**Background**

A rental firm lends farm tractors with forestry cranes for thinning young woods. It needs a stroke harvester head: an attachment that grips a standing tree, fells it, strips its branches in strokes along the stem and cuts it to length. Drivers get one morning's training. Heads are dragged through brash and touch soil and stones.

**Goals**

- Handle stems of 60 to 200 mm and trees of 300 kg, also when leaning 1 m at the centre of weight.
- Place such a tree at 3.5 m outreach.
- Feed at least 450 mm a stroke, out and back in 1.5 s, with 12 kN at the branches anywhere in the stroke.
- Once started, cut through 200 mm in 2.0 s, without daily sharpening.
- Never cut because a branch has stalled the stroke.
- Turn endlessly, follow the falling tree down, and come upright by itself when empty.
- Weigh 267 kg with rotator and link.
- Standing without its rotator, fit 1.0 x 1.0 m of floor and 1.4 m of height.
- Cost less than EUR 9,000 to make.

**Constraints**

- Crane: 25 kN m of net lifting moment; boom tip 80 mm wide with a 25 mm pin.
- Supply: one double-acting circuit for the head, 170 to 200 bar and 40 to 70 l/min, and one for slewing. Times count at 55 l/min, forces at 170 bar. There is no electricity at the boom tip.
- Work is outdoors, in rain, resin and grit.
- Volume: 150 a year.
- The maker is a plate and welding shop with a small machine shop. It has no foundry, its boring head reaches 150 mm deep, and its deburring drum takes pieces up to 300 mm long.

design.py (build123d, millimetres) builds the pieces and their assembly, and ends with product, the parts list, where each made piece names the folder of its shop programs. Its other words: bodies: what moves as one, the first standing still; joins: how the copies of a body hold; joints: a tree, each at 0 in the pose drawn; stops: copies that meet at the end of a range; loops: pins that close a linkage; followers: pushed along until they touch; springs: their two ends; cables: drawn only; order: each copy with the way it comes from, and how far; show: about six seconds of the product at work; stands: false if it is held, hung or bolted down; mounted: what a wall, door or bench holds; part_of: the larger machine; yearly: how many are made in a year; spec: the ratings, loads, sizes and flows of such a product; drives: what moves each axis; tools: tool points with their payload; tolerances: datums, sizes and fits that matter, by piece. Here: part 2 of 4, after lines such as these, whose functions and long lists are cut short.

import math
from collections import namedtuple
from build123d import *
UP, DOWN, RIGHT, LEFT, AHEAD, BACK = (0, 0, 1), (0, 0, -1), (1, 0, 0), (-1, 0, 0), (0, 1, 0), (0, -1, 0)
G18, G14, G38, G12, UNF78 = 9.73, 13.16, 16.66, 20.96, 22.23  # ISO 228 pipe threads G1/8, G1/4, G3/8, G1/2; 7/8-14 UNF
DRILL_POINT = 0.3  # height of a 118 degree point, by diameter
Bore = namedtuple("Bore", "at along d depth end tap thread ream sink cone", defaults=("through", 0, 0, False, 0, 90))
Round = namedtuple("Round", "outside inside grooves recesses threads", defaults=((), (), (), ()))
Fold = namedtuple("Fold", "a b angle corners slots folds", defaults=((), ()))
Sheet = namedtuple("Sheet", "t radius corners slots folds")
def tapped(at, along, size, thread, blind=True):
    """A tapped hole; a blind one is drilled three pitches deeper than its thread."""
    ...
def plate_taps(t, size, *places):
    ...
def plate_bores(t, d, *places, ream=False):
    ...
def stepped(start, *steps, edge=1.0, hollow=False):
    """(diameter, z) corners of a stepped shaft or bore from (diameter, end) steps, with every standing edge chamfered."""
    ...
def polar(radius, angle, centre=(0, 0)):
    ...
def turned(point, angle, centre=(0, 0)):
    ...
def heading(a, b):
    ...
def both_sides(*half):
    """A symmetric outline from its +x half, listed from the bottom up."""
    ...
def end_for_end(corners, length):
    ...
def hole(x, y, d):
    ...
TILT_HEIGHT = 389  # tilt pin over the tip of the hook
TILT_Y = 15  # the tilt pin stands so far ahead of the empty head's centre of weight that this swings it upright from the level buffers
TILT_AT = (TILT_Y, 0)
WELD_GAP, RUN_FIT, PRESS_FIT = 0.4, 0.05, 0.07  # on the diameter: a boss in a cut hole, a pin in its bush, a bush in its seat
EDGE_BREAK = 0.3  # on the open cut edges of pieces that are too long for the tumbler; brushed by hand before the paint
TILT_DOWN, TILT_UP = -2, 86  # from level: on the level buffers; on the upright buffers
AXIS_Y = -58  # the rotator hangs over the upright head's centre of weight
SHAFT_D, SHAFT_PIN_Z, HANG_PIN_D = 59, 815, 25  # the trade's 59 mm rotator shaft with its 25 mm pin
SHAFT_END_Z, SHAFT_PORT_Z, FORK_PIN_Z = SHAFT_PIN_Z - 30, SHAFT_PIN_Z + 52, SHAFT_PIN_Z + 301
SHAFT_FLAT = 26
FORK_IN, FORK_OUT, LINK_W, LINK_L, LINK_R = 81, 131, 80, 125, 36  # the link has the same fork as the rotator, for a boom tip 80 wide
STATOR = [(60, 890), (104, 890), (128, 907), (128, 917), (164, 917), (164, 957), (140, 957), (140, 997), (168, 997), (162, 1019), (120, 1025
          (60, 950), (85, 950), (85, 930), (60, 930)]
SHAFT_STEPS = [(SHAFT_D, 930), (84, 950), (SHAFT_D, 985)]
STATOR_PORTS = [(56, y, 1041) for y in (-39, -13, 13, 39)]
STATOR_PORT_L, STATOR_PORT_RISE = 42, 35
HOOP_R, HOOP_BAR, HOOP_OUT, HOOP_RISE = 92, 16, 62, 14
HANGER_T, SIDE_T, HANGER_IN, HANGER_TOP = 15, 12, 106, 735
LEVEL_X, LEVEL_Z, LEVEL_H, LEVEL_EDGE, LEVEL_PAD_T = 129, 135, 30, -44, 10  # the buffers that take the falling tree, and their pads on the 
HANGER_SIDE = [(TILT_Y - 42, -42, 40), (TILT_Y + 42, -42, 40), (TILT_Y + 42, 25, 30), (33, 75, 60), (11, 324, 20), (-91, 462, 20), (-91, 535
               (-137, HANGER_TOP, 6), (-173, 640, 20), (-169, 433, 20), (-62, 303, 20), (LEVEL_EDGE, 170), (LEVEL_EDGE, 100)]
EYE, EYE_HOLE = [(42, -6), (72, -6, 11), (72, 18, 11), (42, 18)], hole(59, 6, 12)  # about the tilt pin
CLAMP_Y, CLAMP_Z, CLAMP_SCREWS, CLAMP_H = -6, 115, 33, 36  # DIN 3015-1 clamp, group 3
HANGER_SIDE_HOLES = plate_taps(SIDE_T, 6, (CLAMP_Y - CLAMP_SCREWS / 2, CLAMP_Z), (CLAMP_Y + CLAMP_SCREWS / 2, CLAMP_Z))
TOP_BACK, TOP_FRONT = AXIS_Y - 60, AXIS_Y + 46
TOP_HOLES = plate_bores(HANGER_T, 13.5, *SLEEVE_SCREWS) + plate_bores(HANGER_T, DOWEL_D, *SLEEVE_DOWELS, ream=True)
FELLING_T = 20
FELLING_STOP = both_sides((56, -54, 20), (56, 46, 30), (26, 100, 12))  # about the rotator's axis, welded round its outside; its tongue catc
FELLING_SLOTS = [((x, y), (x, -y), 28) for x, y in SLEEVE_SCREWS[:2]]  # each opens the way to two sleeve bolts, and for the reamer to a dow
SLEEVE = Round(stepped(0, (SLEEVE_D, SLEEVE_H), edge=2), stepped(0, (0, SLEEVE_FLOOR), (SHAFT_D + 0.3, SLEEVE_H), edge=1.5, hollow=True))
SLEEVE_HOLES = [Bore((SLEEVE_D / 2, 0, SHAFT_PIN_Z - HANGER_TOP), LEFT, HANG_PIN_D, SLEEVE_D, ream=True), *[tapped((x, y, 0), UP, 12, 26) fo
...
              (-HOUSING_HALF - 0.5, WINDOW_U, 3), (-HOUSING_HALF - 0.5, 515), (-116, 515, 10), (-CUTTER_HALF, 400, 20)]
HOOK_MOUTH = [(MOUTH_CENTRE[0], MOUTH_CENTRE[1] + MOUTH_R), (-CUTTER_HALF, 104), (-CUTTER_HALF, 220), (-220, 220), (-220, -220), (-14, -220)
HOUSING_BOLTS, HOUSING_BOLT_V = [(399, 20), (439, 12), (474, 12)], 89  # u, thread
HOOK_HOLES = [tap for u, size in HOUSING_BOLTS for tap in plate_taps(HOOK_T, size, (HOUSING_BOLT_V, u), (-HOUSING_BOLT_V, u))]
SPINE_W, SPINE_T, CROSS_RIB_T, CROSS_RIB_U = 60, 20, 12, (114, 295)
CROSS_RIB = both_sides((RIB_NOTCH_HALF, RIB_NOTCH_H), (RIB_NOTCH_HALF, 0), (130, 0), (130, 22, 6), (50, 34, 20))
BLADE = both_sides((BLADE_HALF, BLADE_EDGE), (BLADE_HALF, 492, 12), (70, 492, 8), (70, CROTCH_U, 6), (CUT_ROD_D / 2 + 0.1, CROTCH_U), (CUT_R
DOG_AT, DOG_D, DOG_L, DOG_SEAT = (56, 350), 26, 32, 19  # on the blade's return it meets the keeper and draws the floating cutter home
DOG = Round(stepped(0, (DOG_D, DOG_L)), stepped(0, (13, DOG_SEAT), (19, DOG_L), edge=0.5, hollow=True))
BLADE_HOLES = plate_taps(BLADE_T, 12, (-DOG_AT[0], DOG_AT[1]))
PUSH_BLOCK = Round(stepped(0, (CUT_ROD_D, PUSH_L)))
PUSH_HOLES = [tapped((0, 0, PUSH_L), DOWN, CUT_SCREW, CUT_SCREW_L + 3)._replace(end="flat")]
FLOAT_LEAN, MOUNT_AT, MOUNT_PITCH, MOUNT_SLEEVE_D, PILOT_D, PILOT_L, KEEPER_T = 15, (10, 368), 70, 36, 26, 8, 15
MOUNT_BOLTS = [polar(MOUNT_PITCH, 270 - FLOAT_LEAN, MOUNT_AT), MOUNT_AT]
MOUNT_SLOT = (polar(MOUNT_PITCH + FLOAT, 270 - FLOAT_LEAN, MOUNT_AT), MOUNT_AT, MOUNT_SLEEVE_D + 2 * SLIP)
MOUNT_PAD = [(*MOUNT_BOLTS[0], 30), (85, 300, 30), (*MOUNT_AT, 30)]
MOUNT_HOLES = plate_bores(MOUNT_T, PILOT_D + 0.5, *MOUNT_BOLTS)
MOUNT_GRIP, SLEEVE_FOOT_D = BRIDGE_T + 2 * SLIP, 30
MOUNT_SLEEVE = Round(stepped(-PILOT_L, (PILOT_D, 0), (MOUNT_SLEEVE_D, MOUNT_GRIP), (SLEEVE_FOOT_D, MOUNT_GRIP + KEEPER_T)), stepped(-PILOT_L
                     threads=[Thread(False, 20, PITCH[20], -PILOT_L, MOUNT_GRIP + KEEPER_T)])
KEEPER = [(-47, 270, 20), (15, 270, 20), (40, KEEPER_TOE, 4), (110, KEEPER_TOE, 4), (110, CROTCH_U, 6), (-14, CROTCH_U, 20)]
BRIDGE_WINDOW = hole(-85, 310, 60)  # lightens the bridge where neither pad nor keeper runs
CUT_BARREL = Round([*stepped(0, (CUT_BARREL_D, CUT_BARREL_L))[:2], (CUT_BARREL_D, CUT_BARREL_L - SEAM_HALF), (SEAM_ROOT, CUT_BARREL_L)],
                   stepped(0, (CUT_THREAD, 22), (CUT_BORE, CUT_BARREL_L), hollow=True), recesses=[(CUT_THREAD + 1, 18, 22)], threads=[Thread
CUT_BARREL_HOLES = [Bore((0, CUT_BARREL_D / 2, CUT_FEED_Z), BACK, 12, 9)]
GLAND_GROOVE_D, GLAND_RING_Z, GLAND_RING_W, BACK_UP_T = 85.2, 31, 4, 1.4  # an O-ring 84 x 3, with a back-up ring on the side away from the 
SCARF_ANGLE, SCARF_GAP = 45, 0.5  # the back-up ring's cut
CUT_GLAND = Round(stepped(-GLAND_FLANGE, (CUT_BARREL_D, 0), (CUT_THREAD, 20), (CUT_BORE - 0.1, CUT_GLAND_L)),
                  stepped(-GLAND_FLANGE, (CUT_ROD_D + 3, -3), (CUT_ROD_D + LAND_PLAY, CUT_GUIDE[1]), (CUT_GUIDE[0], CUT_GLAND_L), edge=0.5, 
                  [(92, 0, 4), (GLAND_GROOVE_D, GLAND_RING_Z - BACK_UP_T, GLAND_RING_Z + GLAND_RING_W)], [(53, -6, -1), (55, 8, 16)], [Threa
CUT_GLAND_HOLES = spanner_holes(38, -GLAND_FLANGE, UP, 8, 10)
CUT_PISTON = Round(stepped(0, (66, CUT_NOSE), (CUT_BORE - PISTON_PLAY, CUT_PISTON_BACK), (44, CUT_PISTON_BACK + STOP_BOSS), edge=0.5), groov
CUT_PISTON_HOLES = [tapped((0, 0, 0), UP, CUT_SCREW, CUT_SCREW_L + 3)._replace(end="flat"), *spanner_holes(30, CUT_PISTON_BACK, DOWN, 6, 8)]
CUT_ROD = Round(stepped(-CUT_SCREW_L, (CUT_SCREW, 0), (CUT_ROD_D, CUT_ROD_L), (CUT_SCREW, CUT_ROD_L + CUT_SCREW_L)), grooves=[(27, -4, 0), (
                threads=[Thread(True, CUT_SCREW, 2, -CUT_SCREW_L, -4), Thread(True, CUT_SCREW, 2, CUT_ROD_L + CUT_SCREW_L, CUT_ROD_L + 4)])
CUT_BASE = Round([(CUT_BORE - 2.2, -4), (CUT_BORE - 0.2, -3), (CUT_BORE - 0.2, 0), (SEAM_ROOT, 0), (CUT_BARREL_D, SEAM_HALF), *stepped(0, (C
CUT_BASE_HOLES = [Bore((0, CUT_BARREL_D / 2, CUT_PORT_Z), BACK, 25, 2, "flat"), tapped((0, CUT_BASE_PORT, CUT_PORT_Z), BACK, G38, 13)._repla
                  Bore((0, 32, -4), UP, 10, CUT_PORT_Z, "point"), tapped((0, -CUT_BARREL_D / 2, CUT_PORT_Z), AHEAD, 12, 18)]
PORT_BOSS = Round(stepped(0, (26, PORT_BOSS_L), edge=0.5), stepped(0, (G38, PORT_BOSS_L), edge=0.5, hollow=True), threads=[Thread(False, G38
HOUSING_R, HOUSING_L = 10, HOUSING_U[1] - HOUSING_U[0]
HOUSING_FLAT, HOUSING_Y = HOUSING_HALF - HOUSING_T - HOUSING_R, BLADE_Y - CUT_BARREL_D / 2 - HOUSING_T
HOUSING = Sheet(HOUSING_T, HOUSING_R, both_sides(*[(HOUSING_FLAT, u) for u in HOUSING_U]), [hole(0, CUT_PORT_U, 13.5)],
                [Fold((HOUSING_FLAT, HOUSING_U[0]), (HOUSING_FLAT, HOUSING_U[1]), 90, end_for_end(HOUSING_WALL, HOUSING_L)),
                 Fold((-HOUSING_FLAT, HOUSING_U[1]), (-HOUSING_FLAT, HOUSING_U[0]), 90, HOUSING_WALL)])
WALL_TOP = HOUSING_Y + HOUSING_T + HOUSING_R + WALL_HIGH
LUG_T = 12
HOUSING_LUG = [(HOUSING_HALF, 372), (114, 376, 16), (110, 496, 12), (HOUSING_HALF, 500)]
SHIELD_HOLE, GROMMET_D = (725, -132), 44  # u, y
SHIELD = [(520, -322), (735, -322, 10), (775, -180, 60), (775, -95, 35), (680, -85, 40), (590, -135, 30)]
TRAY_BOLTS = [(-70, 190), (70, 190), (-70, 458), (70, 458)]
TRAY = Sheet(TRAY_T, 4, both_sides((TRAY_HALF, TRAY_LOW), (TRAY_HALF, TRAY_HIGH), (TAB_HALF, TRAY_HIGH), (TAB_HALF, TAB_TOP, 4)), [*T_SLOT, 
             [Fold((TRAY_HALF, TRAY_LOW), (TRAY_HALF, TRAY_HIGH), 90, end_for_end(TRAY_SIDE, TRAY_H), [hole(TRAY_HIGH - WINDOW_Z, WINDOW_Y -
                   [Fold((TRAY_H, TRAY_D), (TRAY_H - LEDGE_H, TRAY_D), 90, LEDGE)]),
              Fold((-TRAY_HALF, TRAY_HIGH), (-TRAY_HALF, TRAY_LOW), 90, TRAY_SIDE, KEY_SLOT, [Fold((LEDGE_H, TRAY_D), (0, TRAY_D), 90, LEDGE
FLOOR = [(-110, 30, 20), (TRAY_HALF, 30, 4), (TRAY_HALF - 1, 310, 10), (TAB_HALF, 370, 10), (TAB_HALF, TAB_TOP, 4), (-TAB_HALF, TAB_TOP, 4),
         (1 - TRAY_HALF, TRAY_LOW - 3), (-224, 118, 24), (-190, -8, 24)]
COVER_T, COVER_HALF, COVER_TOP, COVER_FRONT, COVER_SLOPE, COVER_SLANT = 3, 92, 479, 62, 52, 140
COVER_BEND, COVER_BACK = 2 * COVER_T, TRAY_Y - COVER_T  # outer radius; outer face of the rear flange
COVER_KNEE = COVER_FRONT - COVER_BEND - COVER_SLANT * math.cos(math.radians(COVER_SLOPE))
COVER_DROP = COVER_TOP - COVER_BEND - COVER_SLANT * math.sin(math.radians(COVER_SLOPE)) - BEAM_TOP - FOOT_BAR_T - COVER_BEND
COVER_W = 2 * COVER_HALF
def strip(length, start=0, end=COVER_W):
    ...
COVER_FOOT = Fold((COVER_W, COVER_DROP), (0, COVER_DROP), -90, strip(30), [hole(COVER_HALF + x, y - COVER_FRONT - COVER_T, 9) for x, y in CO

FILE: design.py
COVER = Sheet(COVER_T, COVER_T, both_sides((COVER_HALF, COVER_BACK + COVER_BEND), (COVER_HALF, COVER_KNEE)), [],
              [Fold((COVER_HALF, COVER_KNEE), (-COVER_HALF, COVER_KNEE), COVER_SLOPE, strip(COVER_SLANT), (),
                    [Fold((COVER_W, COVER_SLANT), (0, COVER_SLANT), 90 - COVER_SLOPE, strip(COVER_DROP), (), [COVER_FOOT])]),
               Fold((-COVER_HALF, COVER_BACK + COVER_BEND), (COVER_HALF, COVER_BACK + COVER_BEND), 90, strip(27), [hole(COVER_HALF + x, COVER_TOP - COVER_BEND - z, 11) for x, z in TRAY_BOLTS[2:]])])
COVER_CORNER = COVER_KNEE + COVER_BEND * math.tan(math.radians(COVER_SLOPE / 2))
COVER_SIDE = [(-108, 205, 8), (COVER_FRONT, 184),
              (COVER_FRONT, COVER_TOP - (COVER_FRONT - COVER_CORNER) * math.tan(math.radians(COVER_SLOPE)), COVER_BEND), (COVER_CORNER, COVER_TOP, COVER_BEND), (FLOOR_Y + 2, COVER_TOP), (FLOOR_Y + 2, 440, 6)]
COVER_SLOT = ((-66, 384), (-36, 345), 28)
# valve block: a gallery for each line, from it a column down to each port, and over it a drain that takes the valves' spring chambers to the other line
BLOCK_W, BLOCK_D, BLOCK_H, BLOCK_Z, GALLERY_Z, DRAIN_Z, MAIN_PORT_Z = 170, 80, 80, 320, 45.5, 61.5, 43
COLUMN = {"cut": -54, "grip": -18, "stroke": 18, "knife": 54}
ROW = {"A": 54, "B": 20}
SEQUENCE_VALVES = [("stroke", "A"), ("stroke", "B"), ("grip", "B"), ("knife", "B")]  # 80, 60, 150 and 150 bar
CUT_VALVE = ("cut", "A")  # opened by 155 bar at its pilot port alone, whatever the pressure in line A
ARM_VALVES = [("grip", "A"), ("knife", "A")]  # back pressure 25 bar, whatever the pressure in line B; reduced to 70 bar
BLOCK_SCREWS = [(-36, 23), (36, 23)]
PORTS = [(x, y) for x in COLUMN.values() for y in ROW.values()]
CAVITIES = [(COLUMN[column], ROW[row]) for column, row in (*SEQUENCE_VALVES, CUT_VALVE, *ARM_VALVES)]
CAVITY_SEAT, CAVITY_THREAD = (24, 2.5), 15  # the size 10 three-way cartridge cavity, 7/8-14 UNF
CAVITY_LANDS = [(17.48, 23, 41), (15.88, 41, 49)]  # diameter, from, to
MAIN_PORTS = [((-BLOCK_W / 2, ROW["A"], MAIN_PORT_Z), RIGHT), ((BLOCK_W / 2, ROW["B"], MAIN_PORT_Z), LEFT)]
PLUG_L, OVERRUN, ROW_MIDDLE, BETWEEN_X = 8, 5, sum(ROW.values()) / 2, (COLUMN["stroke"] + COLUMN["knife"]) / 2
DRAINS = [((BLOCK_W / 2, ROW["A"], DRAIN_Z), LEFT, BLOCK_W / 2 - COLUMN["stroke"] - OVERRUN), ((BETWEEN_X, BLOCK_D, DRAIN_Z), BACK, BLOCK_D - ROW_MIDDLE + OVERRUN),
          ((BETWEEN_X, ROW_MIDDLE, BLOCK_H), DOWN, BLOCK_H - GALLERY_Z + OVERRUN), ((BETWEEN_X, 0, GALLERY_Z), AHEAD, ROW_MIDDLE),  # row A's stroke and knife valves to line B
          ((BLOCK_W / 2, ROW["B"], DRAIN_Z), LEFT, 98), ((0, 0, DRAIN_Z), AHEAD, ROW_MIDDLE), ((0, ROW_MIDDLE, BLOCK_H), DOWN, BLOCK_H - GALLERY_Z), ((0, BLOCK_D, GALLERY_Z), BACK, BLOCK_D - ROW_MIDDLE)]  # row B to line A
# the cut valve's pilot oil leaves gallery A by the dwell orifice, passes the trip valve and comes back to a gallery of its own, which carries the dwell accumulator
PILOT_OUT, PILOT_IN, DWELL_PORT, PILOT_WAY_D = (BETWEEN_X, BLOCK_D, GALLERY_Z), (-70, BLOCK_D, DRAIN_Z), (-BETWEEN_X, BLOCK_D, DRAIN_Z), 6
PILOT_PORTS = [(PILOT_OUT, G14, 12), (PILOT_IN, G14, 12), (DWELL_PORT, G38, 13)]  # place, size, thread
PLUGGED = [*DRAINS, ((-BLOCK_W / 2, ROW["A"], DRAIN_Z), RIGHT, BLOCK_W / 2 + DWELL_PORT[0])]


def cavity(x, y):
    return [Bore((x, y, BLOCK_H), DOWN, *CAVITY_SEAT, "flat"), tapped((x, y, BLOCK_H), DOWN, UNF78, CAVITY_THREAD)._replace(depth=CAVITY_LANDS[0][1], end="flat"),
            *[Bore((x, y, BLOCK_H - top), DOWN, d, bottom - top, "flat", ream=True, sink=d + 1.4, cone=60) for d, top, bottom in CAVITY_LANDS]]


BLOCK_HOLES = [*[Bore((x, y, 0), UP, 10, 33 if (x, y) in CAVITIES else GALLERY_Z + OVERRUN, "point") for x, y in PORTS], *[tapped((x, y, 0), UP, G38, 13) for x, y in PORTS],
               *[bore for at in CAVITIES for bore in cavity(*at)],
               *[Bore((*at[:2], GALLERY_Z), way, 12, BLOCK_W / 2 + COLUMN["knife"], "point") for at, way in MAIN_PORTS], *[tapped(at, way, G12, 12)._replace(depth=16, end="flat") for at, way in MAIN_PORTS],
               *[tapped(at, way, G18, PLUG_L + 2)._replace(depth=depth) for at, way, depth in PLUGGED], *[Bore((x, BLOCK_D, z), BACK, 11, BLOCK_D) for x, z in BLOCK_SCREWS],
               *[tapped(at, BACK, size, length)._replace(depth=length + 3, end="flat") for at, size, length in PILOT_PORTS],
               *[Bore(at, BACK, PILOT_WAY_D, BLOCK_D - ROW["A"], "point") for at, _, _ in PILOT_PORTS]]
HOLDING_L, ORIFICE_L = 50, 40
ACCUMULATOR_D, ACCUMULATOR_MIDDLE, ACCUMULATOR_L = 64, 50, 91
TRIP_W, TRIP_L, TRIP_H, TRIP_PORTS, TRIP_PORT_L = 56, 44, 36, (-12, 12), 12
ROLLER_D, ROLLER_W, PLUNGER_D, PLUNGER_L, PLUNGER_NOSE = 18, 6, 20, 30, 3.5
PLUNGER_PRESSED, PLUNGER_SPARE = 3.5, 2.5  # by the slide's plain wall; travel left beyond that
ROLLER_Z = (SLIDE + ROLLER_D - BEAM) / 2  # from the trip valve's foot, with the roller on the slide's plain wall
CUTTER_CENTRE = (0, CUTTER_Z)
FLOOR_BOLTS = [turned((v, u + CUTTER_Z), CUTTER_ANGLE, CUTTER_CENTRE) for v, u in MOUNT_BOLTS]
FLOOR_HOLES = plate_taps(FLOOR_T, 10, *TRAY_BOLTS, *[(x, BLOCK_Z + z) for x, z in BLOCK_SCREWS]) + plate_bores(FLOOR_T, 21, *FLOOR_BOLTS)
COUPLING_L, COUPLING_STEM = 22, 22  # ISO 8434-1 12L; the long stem brings the nut out of the beam
HOSE_END = {G14: (19, 15, 36), G38: (22, 20, 40), G12: (27, 24, 52)}  # across flats, ferrule, length
ELBOW = {G14: (17, 15, 15, 46), G12: (27, 24, 26, 62)}  # across flats, ferrule, height, reach


# ================================================================ sketches and features that many pieces share
def outline(corners, slots=()):
    """A flat shape through (x, y) or (x, y, radius) corners, less (from, to, width) slots and holes."""
    points = [Vector(*c[:2]) for c in corners]
    with BuildSketch() as flat:
        with BuildLine():
            ends = []
            for k, (corner, point) in enumerate(zip(corners, points)):
                radius = corner[2] if len(corner) > 2 else 0
                back, on = (points[k - 1] - point).normalized(), (points[(k + 1) % len(points)] - point).normalized()
                leg = radius / math.tan(math.acos(back.dot(on)) / 2) if radius else 0
                ends.append((point + back * leg, point + on * leg))
                if radius:
                    TangentArc(*ends[-1], tangent=-back)
            for before, after in zip(ends, ends[1:] + ends[:1]):
                Line(before[1], after[0])
        make_face()
        for a, b, width in slots:
            with Locations(((a[0] + b[0]) / 2, (a[1] + b[1]) / 2)):
                if a == b:
                    Circle(width / 2, mode=Mode.SUBTRACT)
                else:
                    SlotCenterToCenter(math.dist(a, b), width, rotation=heading(a, b), mode=Mode.SUBTRACT)
    return flat.sketch


def lobes(circles, holes=()):
    """The flat shape that a belt round (x, y, radius) circles encloses, taken anticlockwise, less (x, y, diameter) holes."""
    normals = [heading(a, b) - math.degrees(math.acos((a[2] - b[2]) / math.dist(a[:2], b[:2]))) for a, b in zip(circles, circles[1:] + circles[:1])]
    with BuildSketch() as flat:
        with BuildLine():
            for k, (here, after) in enumerate(zip(circles, circles[1:] + circles[:1])):
                CenterArc(here[:2], here[2], normals[k - 1], (normals[k] - normals[k - 1]) % 360)
                Line(polar(here[2], normals[k], here), polar(after[2], normals[k], after))
        make_face()
        for x, y, d in holes:
            with Locations((x, y)):
                Circle(d / 2, mode=Mode.SUBTRACT)
    return flat.sketch


def box(x0, x1, y0, y1, radius=0):
    return [(x0, y0, radius), (x1, y0, radius), (x1, y1, radius), (x0, y1, radius)]


def half_section(shape):
    """The section of a round piece on one side of its axis, with its grooves."""
    inside = shape.inside or [(0, shape.outside[0][1]), (0, shape.outside[-1][1])]
    with BuildSketch(Plane.XZ) as section:
        add(outline([(d / 2, z) for d, z in [*shape.outside, *reversed(inside)]]))
        for d, z0, z1 in shape.grooves:
            add(outline(box(d / 2, d, z0, z1)), mode=Mode.SUBTRACT)
        for d, z0, z1 in shape.recesses:
            add(outline(box(0, d / 2, z0, z1)), mode=Mode.SUBTRACT)
    return section.sketch


def side_view(corners):
    """A half section from (diameter, z) corners."""
    return Plane.XZ * outline([(d / 2, z) for d, z in corners])


FROM_BASE = (Align.CENTER, Align.CENTER, Align.MIN)


def sink_depth(bore):
    return (bore.sink - bore.d) / 2 / math.tan(math.radians(bore.cone / 2))


def drill(holes):
    """Cuts the holes into the part that is being built."""
    for bore in holes:
        over = 2 * (bore.end == "through")
        wall_line = [(bore.sink, 0), (bore.d, sink_depth(bore))] if bore.sink else [(bore.tap or bore.d, 0)]
        if bore.tap and not over:
            wall_line += [(bore.tap, bore.thread), (bore.d, bore.thread)]
        wall_line += [(wall_line[-1][0], bore.depth + over * (not bore.tap)), (0, bore.depth + over * (not bore.tap) + DRILL_POINT * bore.d * (bore.end == "point"))]
        place = Plane(bore.at, z_dir=bore.along)
        revolve(place * side_view([(0, 0), *wall_line]), Axis(bore.at, bore.along), mode=Mode.SUBTRACT)


def is_cut_face(face, t):
    """A cut face runs through the plate, and is no wider than the plate is thick."""
    lengths = [edge.length for edge in face.edges()]
    return any(abs(length - t) < 1e-4 for length in lengths) and 2 * face.area < t * sum(lengths)


def break_edges(piece, t, jaw=None):
    """Chamfers the cut edges of the plate that is being built, on both of its skins. A jaw about that centre stays sharp, and so does the relief beside a bend."""
    borders = [edge for face in piece.faces() if not is_cut_face(face, t) for edge in face.edges()]
    sharp = [edge for edge in borders if abs(edge.length - t) < 1e-4 or jaw and abs(math.dist(tuple(edge @ 0.5)[:2], jaw) - JAW_R) < 0.1]
    chamfer([edge for edge in borders if borders.count(edge) == 1 and edge not in sharp], EDGE_BREAK)


def fold_up(sheet, folds, face=Plane.XY):
    """Adds bends and flanges to the sheet that is being built. A fold lies on the edge a to b, taken anticlockwise; its flange is sized from b back to a, and outward."""
    for fold in folds:
        a, b = face.from_local_coords(Vector(*fold.a)), face.from_local_coords(Vector(*fold.b))
        back = (a - b).normalized()
        centre = b + face.z_dir * (sheet.t + sheet.radius if fold.angle > 0 else -sheet.radius)
        hinge = Axis(centre, back * math.copysign(1, fold.angle))
        revolve(Plane(b, back, back.cross(face.z_dir)) * outline(box(0, (a - b).length, 0, sheet.t)), hinge, abs(fold.angle))
        flange = Plane(centre + (b - centre).rotate(hinge, abs(fold.angle)), back, face.z_dir.rotate(hinge, abs(fold.angle)))
        extrude(flange * outline(fold.corners, fold.slots), amount=sheet.t, dir=flange.z_dir)
        fold_up(sheet, fold.folds, flange)


def folded(sheet, brushed=False):
    with BuildPart() as piece:
        extrude(outline(sheet.corners, sheet.slots), amount=sheet.t, dir=UP)
        fold_up(sheet, sheet.folds)
        if brushed:
            break_edges(piece, sheet.t)
    return piece.part


def flat(sketch, t, holes=()):
    with BuildPart() as plate:
        extrude(sketch, amount=t, dir=UP)
        drill(holes)
    return plate.part


def lathed(shape, holes=()):
    with BuildPart() as piece:
        revolve(half_section(shape), Axis.Z)
        drill(holes)
    return piece.part


def ring(inner, outer, length):
    with BuildPart() as piece:
        with BuildSketch():
            Circle(outer / 2)
            Circle(inner / 2, mode=Mode.SUBTRACT)
        extrude(amount=length)
    return piece.part


def rolled(band, bevel=0, brushed=False):
    """A strip rolled about z, even about +x; a knife's upper edge is bevelled from the outside."""
    inner, outer = band.radius, band.radius + band.t
    top = [(outer, band.height - (band.t - KNIFE_LAND) / math.tan(math.radians(bevel))), (inner + KNIFE_LAND, band.height)] if bevel else [(outer, band.height)]
    with BuildPart() as piece:
        revolve(Rot(0, 0, -band.sweep / 2) * (Plane.XZ * outline([(inner, 0), (outer, 0), *top, (inner, band.height)])), Axis.Z, band.sweep)
        if brushed:
            break_edges(piece, band.t)
    return piece.part


def hollow_section(size, wall_t):
    with BuildSketch() as section:
        RectangleRounded(size, size, 2 * wall_t)
        RectangleRounded(size - 2 * wall_t, size - 2 * wall_t, wall_t, mode=Mode.SUBTRACT)
    return section.sketch


def jaw_plate(corners, slots=()):
    """A plate that carries two arm pivots, with the saddle that the stem lies in."""
    with BuildSketch() as plate:
        add(outline(corners, slots))
        with Locations(SADDLE_CENTRE):
            Circle(JAW_R, mode=Mode.SUBTRACT)
    return plate.sketch


def claw(circles, inner_r, ring_r=RING_R, lug=()):
    """A curved arm about its pivot."""
    with BuildSketch() as arm:
        add(lobes(circles))
        with Locations(JAW_CENTRE):
            Circle(inner_r, mode=Mode.SUBTRACT)
        add(outline([JAW_CENTRE, polar(2 * JAW_R, TIP_ANGLE - 40, JAW_CENTRE), polar(2 * JAW_R, TIP_ANGLE, JAW_CENTRE)]), mode=Mode.SUBTRACT)
        if lug:
            add(lobes([(0, 0, ring_r), (*lug, CRANK_END_R)]))
        else:
            Circle(ring_r)
        Circle((HUB_D + WELD_GAP) / 2, mode=Mode.SUBTRACT)
    return arm.sketch


def with_key_flat(sketch):
    """A near arm's plate, with the flat that its spring pin goes in by."""
    with BuildSketch() as plate:
        add(sketch)
        add(outline(box(KEY_FLAT_X, KEY_FLAT_X + LEVER_R, KEY_FLAT_Y, KEY_FLAT_Y + LEVER_R, 2)), mode=Mode.SUBTRACT)
    return plate.sketch


def toothed(sketch, t, holes, centre, angles, bevel_on_top=True, brushed=False):
    """A plate with teeth on its jaw's circle, bevelled on the face toward the tree top."""
    tip, face, down = JAW_R - TOOTH_H, t * bevel_on_top, -1 if bevel_on_top else 1
    bevel = [(tip - 1, face), (tip + TOOTH_BEVEL_W, face), (tip - 1, face + down * (TOOTH_BEVEL_W + 1) / math.tan(math.radians(TOOTH_BEVEL)))]
    with BuildPart() as plate:
        extrude(sketch, amount=t, dir=UP)
        if brushed:
            break_edges(plate, t, jaw=centre)
        with BuildSketch():
            for angle in angles:
                add(outline([polar(radius, angle + aside, centre) for radius, aside in ((JAW_R + 1, -TOOTH_HALF), (JAW_R + 1, TOOTH_HALF), (tip, 0.25), (tip, -0.25))]))
        extrude(amount=t, dir=UP)
        revolve(Pos(*centre) * Rot(0, 0, angles[0] - TOOTH_HALF) * (Plane.XZ * outline(bevel)), Axis((*centre, 0), UP), angles[-1] - angles[0] + 2 * TOOTH_HALF, mode=Mode.SUBTRACT)
        drill(holes)
    return plate.part


# ================================================================ hanger
def make_hanger_side():
    with BuildPart() as side:
        extrude(outline(HANGER_SIDE, [hole(*TILT_AT, BOSS_D + WELD_GAP)]), amount=SIDE_T, dir=UP)
        break_edges(side, SIDE_T)
        drill(HANGER_SIDE_HOLES)
    return side.part


def make_hanger_top():
    with BuildPart() as top:
        extrude(outline(box(-HANGER_IN, HANGER_IN, TOP_BACK - AXIS_Y, TOP_FRONT - AXIS_Y)), amount=HANGER_T, dir=UP)
        drill(TOP_HOLES)
    return top.part


def make_cross_plate():
    return folded(CROSS_PLATE)


def make_cross_stiffener():
    return flat(outline(box(-HANGER_IN, HANGER_IN, CROSS_Y, CROSS_Y + STIFFENER_W)), CROSS_T)


def make_hanger_boss():
    return lathed(BOSS)


def make_lock_boss():
    return lathed(BOSS, LOCK_BOSS_HOLES)


def make_lock_sector():
    with BuildPart() as sector:
        with BuildSketch():
            Circle(SECTOR_R)
            add(outline([(*turned((y - TILT_Y, z), TILT_UP), *radius) for y, z, *radius in SECTOR]))
            Circle((BOSS_D + WELD_GAP) / 2, mode=Mode.SUBTRACT)
        extrude(amount=LATCH_T)
    return sector.part


def make_felling_stop():
    return flat(outline(FELLING_STOP, FELLING_SLOTS), FELLING_T)


def make_level_pad():
    return flat(outline(box(HANGER_IN - LEVEL_X, LEVEL_X - HANGER_IN, -BUFFER_D / 2, BUFFER_D / 2, 4)), LEVEL_PAD_T)


def make_hanger_eye():
    return flat(outline(EYE, [EYE_HOLE]), SIDE_T)


def make_shaft_sleeve():
    return lathed(SLEEVE, SLEEVE_HOLES)


def make_tilt_pin():
    return lathed(TILT_PIN, TILT_PIN_HOLES)


# ================================================================ frame
def make_beam():
    with BuildPart() as beam:
        extrude(Pos(0, 0, FLOOR_Y) * hollow_section(BEAM, BEAM_WALL), amount=BEAM_END - FLOOR_Y)
        chamfer(beam.faces().sort_by(Axis.Z)[-1].edges(), EDGE_BREAK)
        drill(BEAM_HOLES)
    return beam.part


def make_valve_floor():
    with BuildPart() as floor:
        extrude(outline(FLOOR, [hole(0, BEAM_Z, 44), ((0, 352), (0, 400), 52)]), amount=FLOOR_T, dir=UP)
        break_edges(floor, FLOOR_T)
        drill(FLOOR_HOLES)
    return floor.part


def make_cylinder_anchor():
    return ring(17, 84, ANCHOR_T)


def make_rear_plate():
    return toothed(jaw_plate(REAR_PLATE), PLATE_T, PIVOT_HOLES, SADDLE_CENTRE, SADDLE_TEETH)


def make_front_plate():
    return toothed(jaw_plate(FRONT_PLATE), PLATE_T, PIVOT_HOLES + FLAG_HOLES, SADDLE_CENTRE, SADDLE_TEETH)


def make_pin_boss():
    return lathed(PIN_BOSS)


def make_level_ear():
    return flat(outline(EAR), EAR_T, EAR_HOLES)


def make_lug_brace():
    return flat(outline(BRACE), BRACE_T)


def make_rub_plate():
    return flat(outline(box(*RUB_Y, 56, 132, 3), [hole(y, z, 6.6) for y, z in RUB_SCREWS]), RUB_T)


def make_rub_strip():
    return flat(outline(box(*RUB_Y, *RUB_STRIP_Z)), RUB_STRIP_T, RUB_STRIP_HOLES)


def make_tilt_lug():
    return flat(outline(TILT_LUG, [hole(*TILT_AT, TILT_TUBE_D + WELD_GAP)]), PLATE_T)


def make_tilt_tube():
    return lathed(TILT_TUBE)


def make_mount_pad():
    return flat(lobes(MOUNT_PAD), MOUNT_T, MOUNT_HOLES)

def make_holder_ear():
    return flat(outline(HOLDER, [hole(y, z, 11) for y, z in HOLDER_BOLTS]), HOLDER_T)


def make_holder_spacer():
    return ring(SPACER_D - 2 * SPACER_WALL, SPACER_D, 2 * HOLDER_X)


def make_foot_bar():
    return flat(outline(box(-44, 44, 68, 98, 4)), FOOT_BAR_T, FOOT_BAR_HOLES)


def make_latch_doubler():
    return flat(outline(DOUBLER, [hole(*LATCH_AT, STUD_FOOT_D + WELD_GAP)]), DOUBLER_T)


def make_latch_stop():
    with BuildPart() as stop:
        Cylinder(LATCH_STOP_D / 2, LATCH_STOP_L, align=FROM_BASE)
    return stop.part


def make_latch():
    return flat(outline(LATCH), LATCH_T, LATCH_HOLES)


def make_latch_stud():
    return lathed(LATCH_STUD)


def make_spring_lug():
    return flat(outline(SPRING_LUG), SPRING_LUG_T, SPRING_LUG_HOLES)


def make_latch_spring():
    return ring(SPRING_D - 2 * SPRING_WIRE, SPRING_D, SPRING_L)


def make_valve_block():
    with BuildPart() as block:
        extrude(outline(box(-BLOCK_W / 2, BLOCK_W / 2, 0, BLOCK_D)), amount=BLOCK_H, dir=UP)
        drill(BLOCK_HOLES)
    return block.part


def make_valve_tray():
    return folded(TRAY, brushed=True)


def make_valve_cover():
    return folded(COVER, brushed=True)


def make_near_cover_side():
    return flat(outline([*COVER_SIDE, (-166, 385, 20), (-166, 290, 20)], [COVER_SLOT]), COVER_T)


def make_far_cover_side():
    return flat(outline([*COVER_SIDE, (-124, 392, 20)], [COVER_SLOT]), COVER_T)  # cut back for the elbow of line A


# ================================================================ slide
def make_slide_tube():
    with BuildPart() as tube:
        extrude(Pos(0, 0, SLIDE_TAIL) * hollow_section(SLIDE, SLIDE_WALL), amount=SLIDE_END - SLIDE_TAIL)
        drill(SLIDE_HOLES)
    return tube.part


def make_tail_pad():
    with BuildPart() as pad:
        Box(PAD_W, PAD_L, PAD_T, align=FROM_BASE)
        with Locations((0, 0, PAD_T)):
            Box(SEAM_W, PAD_L, 2 * SEAM_H, mode=Mode.SUBTRACT)
        drill(TAIL_PAD_HOLES)
    return pad.part


def make_mouth_pad():
    with BuildPart() as pad:
        Box(PAD_W, PAD_L + PAD_LIP, PAD_BAR_T, align=(Align.CENTER, Align.MIN, Align.MAX))
        Box(PAD_W, PAD_L, PAD_BAR_T - PAD_T, align=(Align.CENTER, Align.MIN, Align.MAX), mode=Mode.SUBTRACT)
        drill(PAD_HOLES)
    return pad.part


def make_pad_shim():
    return flat(outline(box(-PAD_W / 2, PAD_W / 2, -PAD_L / 2, PAD_L / 2, 2), [hole(x, 0, 6.6) for x in PAD_SCREWS]), SHIM_T)


def make_slide_cap():
    return flat(outline(box(-CHEEK_X, CHEEK_X, DECK_Z + DECK_T, SLIDE_TOP)), SLIDE_CAP_T, SLIDE_CAP_HOLES)


def make_carrier_cheek():
    reach = [(*[(PAD_Y, BEAM_Z + z) for z in PAD_SCREWS], 14)]  # to the pad screws
    return flat(outline(CHEEK, reach), CHEEK_T)


def make_carrier_deck():
    return flat(outline(box(-CHEEK_X, CHEEK_X, KNIFE_REAR, KNIFE_FRONT), [hole(x, PAD_Y, 16) for x in PAD_SCREWS]), DECK_T)


def make_carrier_web():
    return flat(outline(WEB), WEB_T, WEB_HOLES)


def make_knife_strut():
    return flat(outline(STRUT), WEB_T, STRUT_HOLES)


def make_carrier_rear():
    return flat(jaw_plate(CARRIER_REAR, [hole(*GUIDE_AT, GUIDE - 2 * GUIDE_WALL + 0.6)]), PLATE_T, PIVOT_HOLES)


def make_carrier_front():
    return flat(jaw_plate(CARRIER_FRONT), FRONT_T, FRONT_PIVOT_HOLES + FRONT_FLAG_HOLES)


def make_hose_guide():
    with BuildPart() as guide:
        extrude(hollow_section(GUIDE, GUIDE_WALL), amount=KNIFE_REAR - PLATE_T - GUIDE_TAIL)
    return guide.part


def make_clamp_tab():
    return flat(outline(box(-25, 25, TAB_CLAMP_Y - 15, GUIDE_TAIL + 30, 4)), TAB_T, TAB_HOLES)


def make_rod_socket():
    return lathed(SOCKET)


def make_release_rod():
    return lathed(RELEASE_ROD)


def make_fixed_knife():
    return rolled(FIXED_KNIFE, KNIFE_BEVEL)


# ================================================================ arms
def make_outer_claw():
    return toothed(with_key_flat(claw(CLAW, JAW_R, lug=NEAR_CRANK)), ARM_T, NEAR_HOLES + TRUNNION_HOLES, JAW_CENTRE, CLAW_TEETH, bevel_on_top=False, brushed=True)


def make_inner_claw():
    return toothed(claw(CLAW, JAW_R), FAR_T, FAR_HOLES, JAW_CENTRE, CLAW_TEETH, brushed=True)


def make_trunnion_lever():
    return flat(with_key_flat(lobes([(*LEVER, LEVER_R), (*NEAR_CRANK, CRANK_END_R), (0, 0, RING_R)], HUB_HOLE)), ARM_T, NEAR_HOLES + TRUNNION_HOLES)


def make_rod_lever():
    return flat(lobes([(*LEVER, 22), (0, 0, RING_R)], HUB_HOLE), FAR_T, FAR_HOLES)


def make_link_crank():
    return flat(lobes([(*FAR_CRANK, CRANK_END_R), (0, 0, RING_R)], HUB_HOLE), ARM_T, CRANK_HOLES)


def make_tie_link():
    with BuildPart() as link:
        with BuildSketch() as shape:
            with Locations((0, 0), (LINK_CENTRES, 0)):
                Circle(CRANK_END_R)
            Rectangle(LINK_CENTRES, 22, align=(Align.MIN, Align.CENTER))
            fillet(shape.vertices().filter_by(lambda corner: abs(abs(corner.Y) - 11) < 0.01), 10)
        extrude(amount=ARM_T)
        drill(TIE_HOLES)
    return link.part


def make_link_stud():
    return lathed(LINK_STUD)


def make_gripper_hub():
    return lathed(GRIP_HUB)


def make_knife_hub():
    return lathed(KNIFE_HUB)


def make_knife_rib():
    slot = [(JAW_R - 0.1, 0), (JAW_R + KNIFE_T + 0.1, 0), (JAW_R + KNIFE_T + 0.1, RIB_T), (JAW_R - 0.1, RIB_T)]
    with BuildPart() as rib:
        extrude(claw(KNIFE_RIB, JAW_R + KNIFE_T + 0.1, RIB_RING_R), amount=RIB_T, dir=UP)
        revolve(Pos(*JAW_CENTRE) * Rot(0, 0, HEEL_TO - 12) * (Plane.XZ * outline(slot)), Axis((*JAW_CENTRE, 0), UP), 20, mode=Mode.SUBTRACT)  # lets the heel through to the hub
    return rib.part


def make_near_knife_gusset():
    lever, top = NEAR_RIB_Z - NEAR_OUT, NEAR_RIB_Z + NEAR_IN
    notch = [(GUSSET_TOP, lever + ARM_T + 0.1), (32, lever + ARM_T + 0.1), (32, lever - 0.1), (GUSSET_TOP, lever - 0.1)]
    back = [(GUSSET_L, 0), (GUSSET_L, 14, 6), (74, 17, 8), (70, 84, 60), (52, top, 24)]  # low where the other knife's tip passes
    return flat(outline([(GUSSET_TOP, 0), *back, (GUSSET_TOP, top), *notch]), GUSSET_T)


def make_far_knife_gusset():
    top = -FAR_RIB_Z - RIB_T - FAR_IN - FAR_T
    return flat(outline([(GUSSET_TOP, 0), (GUSSET_L, 0), (GUSSET_L, 12, 6), (50, top, 60), (GUSSET_TOP, top)]), GUSSET_T)


def make_knife_blade():
    return rolled(KNIFE_BLADE, KNIFE_BEVEL)


def make_knife_heel():
    return rolled(KNIFE_HEEL, KNIFE_BEVEL)


def make_gripper_pin():
    return lathed(GRIP_PIN, PIVOT_PIN_HOLES)


def make_knife_pin():
    return lathed(KNIFE_PIN, PIVOT_PIN_HOLES)


def make_pin_flag():
    return flat(lobes([(0, 0, 24), (FLAG_REACH, 0, 14)], [(0, 0, FLAG_STUD + WELD_GAP), (FLAG_REACH, 0, 11)]), FLAG_T)


def make_trunnion():
    return lathed(TRUNNION, PULL_HOLE)


def make_rod_pin():
    return lathed(ROD_PIN)


# ================================================================ cylinders
def make_arm_cylinder_head():
    return lathed(ARM_HEAD, ARM_HEAD_HOLES)


def make_arm_barrel():
    return lathed(ARM_BARREL)


def make_arm_cylinder_cap():
    return lathed(ARM_CAP, ARM_CAP_HOLES + CAP_LOCK_HOLES)


def make_arm_rod():
    return lathed(ARM_ROD)


def make_arm_piston():
    return lathed(ARM_PISTON, ARM_PISTON_HOLES)


def make_cylinder_guard():
    return folded(GUARD)


def make_stroke_base():
    with BuildPart() as base:
        Box(BASE_W, BASE_W, BASE_L, align=FROM_BASE)
        drill(STROKE_BASE_HOLES)
    return base.part


def make_stroke_barrel():
    return lathed(STROKE_BARREL, STROKE_BARREL_HOLES)


def make_feed_pipe():
    return ring(PIPE_D - 2 * PIPE_WALL, PIPE_D, PIPE_L)


def make_feed_block():
    with BuildPart() as block:
        with BuildSketch():
            add(outline(FEED_BLOCK))
            Circle(BARREL_D / 2 + 0.05, mode=Mode.SUBTRACT)
        extrude(amount=FEED_T)
        drill(FEED_HOLES)
    return block.part


def make_stroke_gland():
    return lathed(STROKE_GLAND, STROKE_GLAND_HOLES)


def make_stroke_piston():
    return lathed(STROKE_PISTON, STROKE_PISTON_HOLES)


def make_stroke_rod():
    return lathed(STROKE_ROD, STROKE_ROD_HOLES)


def make_cutter_barrel():
    return lathed(CUT_BARREL, CUT_BARREL_HOLES)


def make_cutter_gland():
    return lathed(CUT_GLAND, CUT_GLAND_HOLES)


def make_cutter_piston():
    return lathed(CUT_PISTON, CUT_PISTON_HOLES)


def make_cutter_rod():
    return lathed(CUT_ROD)


def make_cutter_base():
    return lathed(CUT_BASE, CUT_BASE_HOLES)


def make_port_boss():
    return lathed(PORT_BOSS)


# ================================================================ guillotine
def make_hook_plate(stock=0):
    with BuildPart() as hook:
        with BuildSketch():
            with Locations(HOOK_CENTRE):
                Circle(HOOK_R)
            add(outline(box(-30, 30, 110, HOOK_R + 20)), mode=Mode.SUBTRACT)
            add(outline(HOOK_STRIP))
            with Locations(MOUTH_CENTRE):
                Circle(MOUTH_R - stock, mode=Mode.SUBTRACT)
            add(outline(HOOK_MOUTH), mode=Mode.SUBTRACT)
        extrude(amount=HOOK_T)
        break_edges(hook, HOOK_T)
        drill(HOOK_HOLES)
    return hook.part


def make_hook_rim():
    return rolled(RIM, brushed=True)


def make_spine():
    return flat(outline(box(-SPINE_W / 2, SPINE_W / 2, 102, HOUSING_U[0] - 2, 4)), SPINE_T)


def make_cross_rib():
    return flat(outline(CROSS_RIB), CROSS_RIB_T)


def make_blade_rail():
    length = RAIL_U[1] - RAIL_U[0]
    with BuildPart() as rail:
        Box(length, RAIL_W, RAIL_H, align=(Align.CENTER, Align.MIN, Align.MAX))
        Box(length, REBATE_W, REBATE_H, align=(Align.CENTER, Align.MIN, Align.MAX), mode=Mode.SUBTRACT)
    return rail.part


def make_bridge():
    return flat(outline(box(-CUTTER_HALF + 6, CUTTER_HALF - 6, 100, WINDOW_U, 8), [MOUNT_SLOT, hole(*DOG_AT, DOG_D + 4), BRIDGE_WINDOW]), BRIDGE_T)


def make_mount_keeper():
    return flat(outline(KEEPER, [hole(*at, SLEEVE_FOOT_D + WELD_GAP) for at in MOUNT_BOLTS]), KEEPER_T)


def make_mount_sleeve():
    return lathed(MOUNT_SLEEVE)


def make_blade():
    bevel = [(BLADE_EDGE, KNIFE_LAND), (BLADE_EDGE + (BLADE_T - KNIFE_LAND) / math.tan(math.radians(BLADE_BEVEL)), BLADE_T), (BLADE_EDGE, BLADE_T)]
    with BuildPart() as blade:
        extrude(outline(BLADE), amount=BLADE_T, dir=UP)
        extrude(Plane.YZ * outline(bevel), amount=BLADE_HALF, both=True, mode=Mode.SUBTRACT)
        drill(BLADE_HOLES)
    return blade.part


def make_return_dog():
    return lathed(DOG)


def make_push_block():
    return lathed(PUSH_BLOCK, PUSH_HOLES)

def make_housing():
    return folded(HOUSING, brushed=True)


def make_housing_end():
    half, low = HOUSING_HALF - HOUSING_T - 0.1, HOUSING_Y + HOUSING_T + 0.1
    return flat(outline([(-half, low, HOUSING_R), (half, low, HOUSING_R), (half, WALL_TOP), (-half, WALL_TOP)]), PLATE_T)


def make_housing_lug():
    return flat(outline(HOUSING_LUG, [hole(HOUSING_BOLT_V, u, size + 1) for u, size in HOUSING_BOLTS]), LUG_T)


def make_hose_shield():
    return flat(outline(SHIELD, [hole(*SHIELD_HOLE, GROMMET_D)]), HOUSING_T)


# ================================================================ bought parts
HEXAGON = {8: (13, 5.3), 10: (16, 6.4), 12: (18, 7.5), 16: (24, 10), 20: (30, 12.5), 24: (36, 15)}  # ISO 4017: across flats, head


def hexagon(across, z0, z1):
    """Adds a chamfered hexagon to the part that is being built."""
    edge = 0.045 * across
    with BuildPart() as nut:
        extrude(Pos(0, 0, z0) * outline([polar(across / math.sqrt(3), 60 * k) for k in range(6)]), amount=z1 - z0, dir=UP)
        revolve(side_view([(0, z0), (across, z0), (1.16 * across, z0 + edge), (1.16 * across, z1 - edge), (across, z1), (0, z1)]), Axis.Z, mode=Mode.INTERSECT)
    add(nut.part)


def key_socket(across, top, depth):
    extrude(Pos(0, 0, top) * outline([polar(across / math.sqrt(3), 60 * k) for k in range(6)]), amount=depth, dir=DOWN, mode=Mode.SUBTRACT)


def shank(d, length, top=0):
    revolve(side_view([(0, top), (0, -length), (d - 1.2, -length), (d, 0.6 - length), (d, top)]), Axis.Z)


def make_hex_bolt(d, length):
    with BuildPart() as bolt:
        hexagon(HEXAGON[d][0], 0, HEXAGON[d][1])
        shank(d, length)
    return bolt.part


def make_cap_screw(d, length):
    head, key = {6: (10, 5), 10: (16, 8), 12: (18, 10)}[d]
    with BuildPart() as screw:
        Cylinder(head / 2, d, align=FROM_BASE)
        shank(d, length)
        key_socket(key, d, 0.55 * d)
    return screw.part


def make_countersunk_screw(length):
    with BuildPart() as screw:
        revolve(side_view([(0, 0), (0, -3.72), (6, -3.72), (13.44, 0)]), Axis.Z)
        shank(6, length, -3)
        key_socket(4, 0, 2.6)
    return screw.part


def make_set_screw(d, length, key):
    with BuildPart() as screw:
        shank(d, length)
        key_socket(key, 0, 0.4 * length)
    return screw.part


def make_nut(d, height):
    with BuildPart() as nut:
        hexagon(HEXAGON[d][0], 0, height)
        Hole(d / 2)
    return nut.part


def make_lock_nut():
    with BuildPart() as nut:
        hexagon(16, 0, 8.4)
        revolve(side_view([(0, 8.4), (15, 8.4), (12.8, 11.4), (0, 11.4)]), Axis.Z)
        Hole(5)
    return nut.part


def make_pin(d, length):
    return lathed(Round(stepped(0, (d, length), edge=d / 10)))


def make_circlip(groove, t, lug, back, plier_hole, lug_w, gap):
    inner, across = groove / 2, (gap + lug_w) / 2
    with BuildPart() as clip:
        with BuildSketch() as shape:
            with Locations((0, 0.2 * back)):
                Circle(inner + 0.8 * back)
            with Locations((-across, -0.6 * inner), (across, -0.6 * inner)):
                Rectangle(lug_w, inner + lug, align=(Align.CENTER, Align.MAX))
            Circle(inner + lug, mode=Mode.INTERSECT)
            Circle(inner, mode=Mode.SUBTRACT)
            Rectangle(gap, inner + 2 * lug, align=(Align.CENTER, Align.MAX), mode=Mode.SUBTRACT)
            fillet(shape.vertices(), 0.15 * back)
            down = math.sqrt((inner + lug - plier_hole) ** 2 - across**2)
            with Locations((-across, -down), (across, -down)):
                Circle(plier_hole / 2, mode=Mode.SUBTRACT)
        extrude(amount=t)
    return clip.part


def make_grease_nipple(d, across):
    with BuildPart() as nipple:
        shank(d, 5.5)
        with BuildSketch():
            RegularPolygon(across / 2, 6, major_radius=False, rotation=30)
        extrude(amount=3)
        revolve(side_view([(0, 3), (6, 3), (4.9, 4.4), (4.9, 5.8), (6.5, 6.8), (6.5, 7.9), (3.2, 10.5), (2, 10.5), (2, 10), (0, 10.4)]), Axis.Z)
        drill([Bore((0, 0, -5.5), UP, 2.5, 8.5, "flat")])
    return nipple.part


def make_u_cup(rod, groove, height):
    """A rod seal: its heel on z = 0, its lips toward the pressure and spread to press on rod and groove."""
    half = [(0.07, 0), (0, 0.06), (0, 0.4), (-SEAL_SQUEEZE / 2, 0.82), (0.12, 1), (0.3, 1)]
    with BuildPart() as cup:
        revolve(side_view([(rod + across * (groove - rod), up * height) for across, up in [*half, (0.5, 0.58), *end_for_end(half, 1)]]), Axis.Z)
    return cup.part


def make_buffer(height):
    with BuildPart() as buffer:
        Cylinder(BUFFER_D / 2, height, align=FROM_BASE)
        fillet(buffer.edges().sort_by(Axis.Z)[-1], 6)
        shank(10, 28)
    return buffer.part


def make_rod_eye():
    with BuildPart() as eye:
        with Locations(Rot(0, 90, 0)):
            Cylinder(21, 15)
            Cylinder(11, 21)
        revolve(side_view([(0, 16), (15, 16), (22, 30), (22, EYE_L), (16, EYE_L), (16, EYE_L - 28), (0, EYE_L - 28)]), Axis.Z)
        drill([Bore((11, 0, 0), LEFT, ROD_PIN_D, 22)])
    return eye.part


def make_hose_clamp():
    with BuildPart() as clamp:
        extrude(outline(box(-25, 25, -15, 15, 3), [hole(x, 0, 6.6) for x in (-CLAMP_SCREWS / 2, CLAMP_SCREWS / 2)]), amount=CLAMP_H, dir=UP)
        drill([Bore((0, 15, CLAMP_H / 2), BACK, 25, 30)])
    return clamp.part


def make_twin_clamp():
    with BuildPart() as clamp:
        extrude(outline(box(-18, 18, -15, 15, 2), [hole(0, 0, 6.6)]), amount=TWIN_CLAMP_H, dir=UP)
        drill([Bore((x, 15, PILOT_HOSE_H), BACK, PILOT_HOSE_D, 30) for x in TWIN_CLAMP_HOSES])
    return clamp.part


def make_grommet(hole_d, t, lip=4):
    return lathed(Round(stepped(-3, (hole_d + 2 * lip, t + 3)), stepped(-3, (hole_d - 8, t + 3), hollow=True), [(hole_d, 0, t)]))


def make_o_ring(d, section):
    """An O-ring by the diameter of its middle."""
    with BuildPart() as o_ring:
        Torus(d / 2, section / 2)
    return o_ring.part


def make_back_up_ring():
    with BuildPart() as back_up:
        add(ring(GLAND_GROOVE_D, CUT_BORE, BACK_UP_T))
        with Locations(Pos(CUT_BORE / 2, 0, BACK_UP_T / 2) * Rot(SCARF_ANGLE, 0, 0)):
            Box(10, 10, SCARF_GAP, mode=Mode.SUBTRACT)
    return back_up.part


def make_pipe_coupling(stem):
    with BuildPart() as coupling:
        hexagon(22, stem, stem + 6)
        hexagon(22, stem + 8, stem + COUPLING_L)
        revolve(side_view([(0, -11), (G38, -11), (G38, 0), (21, 0), (21, stem + 2), (18, stem + 2), (18, stem + 10), (0, stem + 10)]), Axis.Z)
        Hole(4.5)
    return coupling.part


def make_hose_end(thread):
    across, ferrule, length = HOSE_END[thread]
    with BuildPart() as end:
        hexagon(across, 0, 6)
        hexagon(across, 8, 20)
        revolve(side_view([(0, -11), (thread, -11), (thread, 2), (ferrule - 3, 2), (ferrule - 3, 22), (ferrule, 23), (ferrule, length), (0, length)]), Axis.Z)
        Hole(thread / 4)
    return end.part


def make_elbow(thread):
    across, ferrule, height, reach = ELBOW[thread]
    with BuildPart() as elbow:
        hexagon(across, 0, 6)
        shank(thread, 9)
        Cylinder(across / 2 - 0.5, height + across / 2, align=FROM_BASE)
        branch = Plane((0, 0, height), z_dir=RIGHT)
        revolve(branch * side_view([(0, 0), (ferrule - 3, 0), (ferrule - 3, across * 0.7), (across, across * 0.7), (across, across * 1.3), (ferrule, across * 1.3), (ferrule, reach), (0, reach)]), Axis((0, 0, height), RIGHT))
        drill([Bore((0, 0, -9), UP, thread / 2, height + 9, "point"), Bore((reach, 0, height), LEFT, thread / 2 - 1, reach, "flat")])
    return elbow.part


def make_cartridge():
    (upper, upper_top, _), (lower, lower_top, floor) = CAVITY_LANDS
    stem = stepped(0.5 - floor, (lower - 0.05, -lower_top - 1), (12, -upper_top - 6), (upper - 0.05, -upper_top - 1), (14, 1 - CAVITY_THREAD), (UNF78, -CAVITY_SEAT[1]), (CAVITY_SEAT[0] - 0.1, 0), edge=0.3)
    with BuildPart() as valve:
        hexagon(25.4, 0, 14)
        revolve(half_section(Round(stem)), Axis.Z)  # its seals are drawn as one with its lands
        revolve(side_view([(0, 14), (20, 14), (20, 34), (9, 34), (9, 52), (0, 52)]), Axis.Z)  # setting screw
        hexagon(14, 34, 40)
    return valve.part


def make_holding_valve():
    with BuildPart() as valve:
        hexagon(27, 0, HOLDING_L)
        shank(G38, 11)
        drill([Bore((0, 0, HOLDING_L), DOWN, G38, 13, "flat")])
        Hole(4)
    return valve.part


def make_dwell_orifice():
    with BuildPart() as valve:
        hexagon(19, 0, ORIFICE_L)
        shank(G14, 11)
        drill([Bore((0, 0, ORIFICE_L), DOWN, G14, 12, "flat")])
        Hole(PILOT_WAY_D / 2)  # its poppet, with the orifice in it, is left out
    return valve.part


def make_dwell_accumulator():
    with BuildPart() as accumulator:
        hexagon(30, 0, 14)
        Cylinder(12, ACCUMULATOR_L, align=FROM_BASE)  # neck and charging screw
        with Locations((0, 0, ACCUMULATOR_MIDDLE)):
            Sphere(ACCUMULATOR_D / 2)
        shank(G38, 11)
        drill([Bore((0, 0, -11), UP, PILOT_WAY_D, 30, "flat")])
    return accumulator.part


def make_trip_valve():
    with BuildPart() as valve:
        extrude(outline(box(-TRIP_W / 2, TRIP_W / 2, -TRIP_L / 2, TRIP_L / 2, 3), [hole(x, 0, 6.6) for x in TRIP_SCREWS]), amount=TRIP_H, dir=UP)
        shank(TRIP_HOLE_D - 0.3, BEAM_WALL)  # spigot
        drill([Bore((0, 0, -BEAM_WALL), UP, PLUNGER_D, BEAM_WALL + ROLLER_Z + PLUNGER_L + PLUNGER_SPARE, "flat"),
               *[Bore((x, -TRIP_L / 2, PILOT_HOSE_H), AHEAD, G14, TRIP_PORT_L, "flat") for x in TRIP_PORTS]])
    return valve.part


def make_trip_roller():
    with BuildPart() as plunger:
        revolve(half_section(Round(stepped(-PLUNGER_NOSE, (PLUNGER_D - RUN_FIT, PLUNGER_L), edge=0.5))), Axis.Z)
        Cylinder(ROLLER_D / 2, ROLLER_W, rotation=(0, 90, 0))  # the roller is drawn as one with its plunger
    return plunger.part


def make_rotator_body():
    with BuildPart() as body:
        revolve(side_view(STATOR), Axis.Z)
        with Locations((0, 0, 909)), PolarLocations(72, 8, 22.5):
            Cylinder(7, 118, align=FROM_BASE)  # tie bolts
        cheek = outline([(-52, 1035), (52, 1035), (30, FORK_PIN_Z + 36, 28), (-30, FORK_PIN_Z + 36, 28)], [hole(0, FORK_PIN_Z, HANG_PIN_D)])
        for x in (FORK_IN / 2, -FORK_OUT / 2):
            extrude(Plane.YZ.offset(x) * cheek, amount=(FORK_OUT - FORK_IN) / 2, dir=RIGHT)
        with Locations(*[Pos(*port) * Rot(0, 90 - STATOR_PORT_RISE, 0) for port in STATOR_PORTS]):
            Cylinder(10, 2 * STATOR_PORT_L)
        with Locations(Pos(HOOP_OUT, 0, 1025) * Rot(0, -HOOP_RISE, 0)):
            Torus(HOOP_R, HOOP_BAR / 2)  # hose guard
    return body.part


def make_rotator_shaft():
    with BuildPart() as shaft:
        revolve(half_section(Round(stepped(SHAFT_END_Z, *SHAFT_STEPS, edge=2))), Axis.Z)
        drill([Bore((SHAFT_D / 2, 0, SHAFT_PIN_Z), LEFT, HANG_PIN_D, SHAFT_D)])
        for side in (1, -1):
            drill([Bore((side * SHAFT_D / 2, 0, SHAFT_PORT_Z), (-side, 0, 0), 33, SHAFT_D / 2 - SHAFT_FLAT, "flat"), Bore((side * SHAFT_FLAT, 0, SHAFT_PORT_Z), (-side, 0, 0), G12, 14, "flat")])
    return shaft.part


def make_swing_link():
    crotch = LINK_L - LINK_R - 9
    cheek = [(-LINK_R, crotch), (LINK_R, crotch), (LINK_R, LINK_L + LINK_R, LINK_R - 1), (-LINK_R, LINK_L + LINK_R, LINK_R - 1)]
    with BuildPart() as link:
        with Locations(Rot(0, 90, 0)):
            Cylinder(LINK_R, LINK_W)
        with BuildSketch(Plane.XY.offset(14)):
            RectangleRounded(LINK_W - 4, 56, 8)
        with BuildSketch(Plane.XY.offset(crotch)):
            RectangleRounded(2 * LINK_R, FORK_OUT, 8)
        loft()
        for y in (FORK_IN / 2, -FORK_OUT / 2):
            extrude(Plane.XZ.offset(-y) * outline(cheek), amount=(FORK_OUT - FORK_IN) / 2, dir=AHEAD)
        drill([Bore((LINK_W / 2, 0, 0), LEFT, HANG_PIN_D + 0.1, LINK_W), Bore((0, FORK_OUT / 2, LINK_L), BACK, HANG_PIN_D + 0.1, FORK_OUT)])
    return link.part


def make_hang_pin(grip, head_d=40, head_l=10):
    with BuildPart() as pin:
        revolve(half_section(Round(stepped(-grip - 24, (24, -grip), (HANG_PIN_D - RUN_FIT, 0), (head_d, head_l), edge=head_l / 10))), Axis.Z)
    return pin.part


# ================================================================ places
WORLD = Pos(0, 0, TILT_HEIGHT)
CUTTER_V = Vector(*polar(1, CUTTER_ANGLE)).rotate(Axis.X, 90)
CUTTER_U = Vector(*polar(1, CUTTER_ANGLE + 90)).rotate(Axis.X, 90)


def aim(at, way, x_dir=None):
    return WORLD * Location(Plane(origin=at, x_dir=x_dir, z_dir=way))


def level(z, x=0, y=0):
    return aim((x, y, z), UP, RIGHT)


def upright(x):
    """For a plate drawn in y and z, from x toward +x."""
    return aim((x, 0, 0), RIGHT, AHEAD)


def rearward(y, x=0, z=0):
    """For a plate drawn in x and z, from y toward the butt."""
    return aim((x, y, z), BACK, RIGHT)


def forward(y, x=0, z=0):
    return aim((x, y, z), AHEAD, LEFT)


def cutter_back(y):
    return aim((0, y, CUTTER_Z), BACK, CUTTER_V)


def cutter_front(y):
    return aim((0, y, CUTTER_Z), AHEAD, -CUTTER_V)


def cutter_axis(u, y=BLADE_Y):
    return aim(Vector(0, y, CUTTER_Z) + CUTTER_U * u, CUTTER_U, CUTTER_V)


def spot(place, *point):
    return list((place * Pos(*point)).position)


def way(place, *direction):
    return list((place * Pos(*direction)).position - place.position)


def far_angle(near_angle):
    """How far the tie link shuts the far arm, and the link's two ends, in x and z from the middle between the pivots."""
    near = turned((PIVOT_X + NEAR_CRANK[0], NEAR_CRANK[1]), -near_angle, (PIVOT_X, 0))
    reach = math.dist(near, (-PIVOT_X, 0))
    crank = heading((-PIVOT_X, 0), near) + math.degrees(math.acos((FAR_CRANK_R**2 + reach**2 - LINK_CENTRES**2) / (2 * FAR_CRANK_R * reach)))
    return crank - heading((0, 0), (-FAR_CRANK[0], FAR_CRANK[1])), near, polar(FAR_CRANK_R, crank, (-PIVOT_X, 0))


def pin_distance(near_angle):
    """From the cylinder's trunnion to its rod pin."""
    near, far = turned(LEVER, -near_angle), turned(LEVER, -far_angle(near_angle)[0])
    return math.hypot(2 * PIVOT_X + near[0] + far[0], near[1] - far[1])


Arms = namedtuple("Arms", "y shut near far link barrel rod")
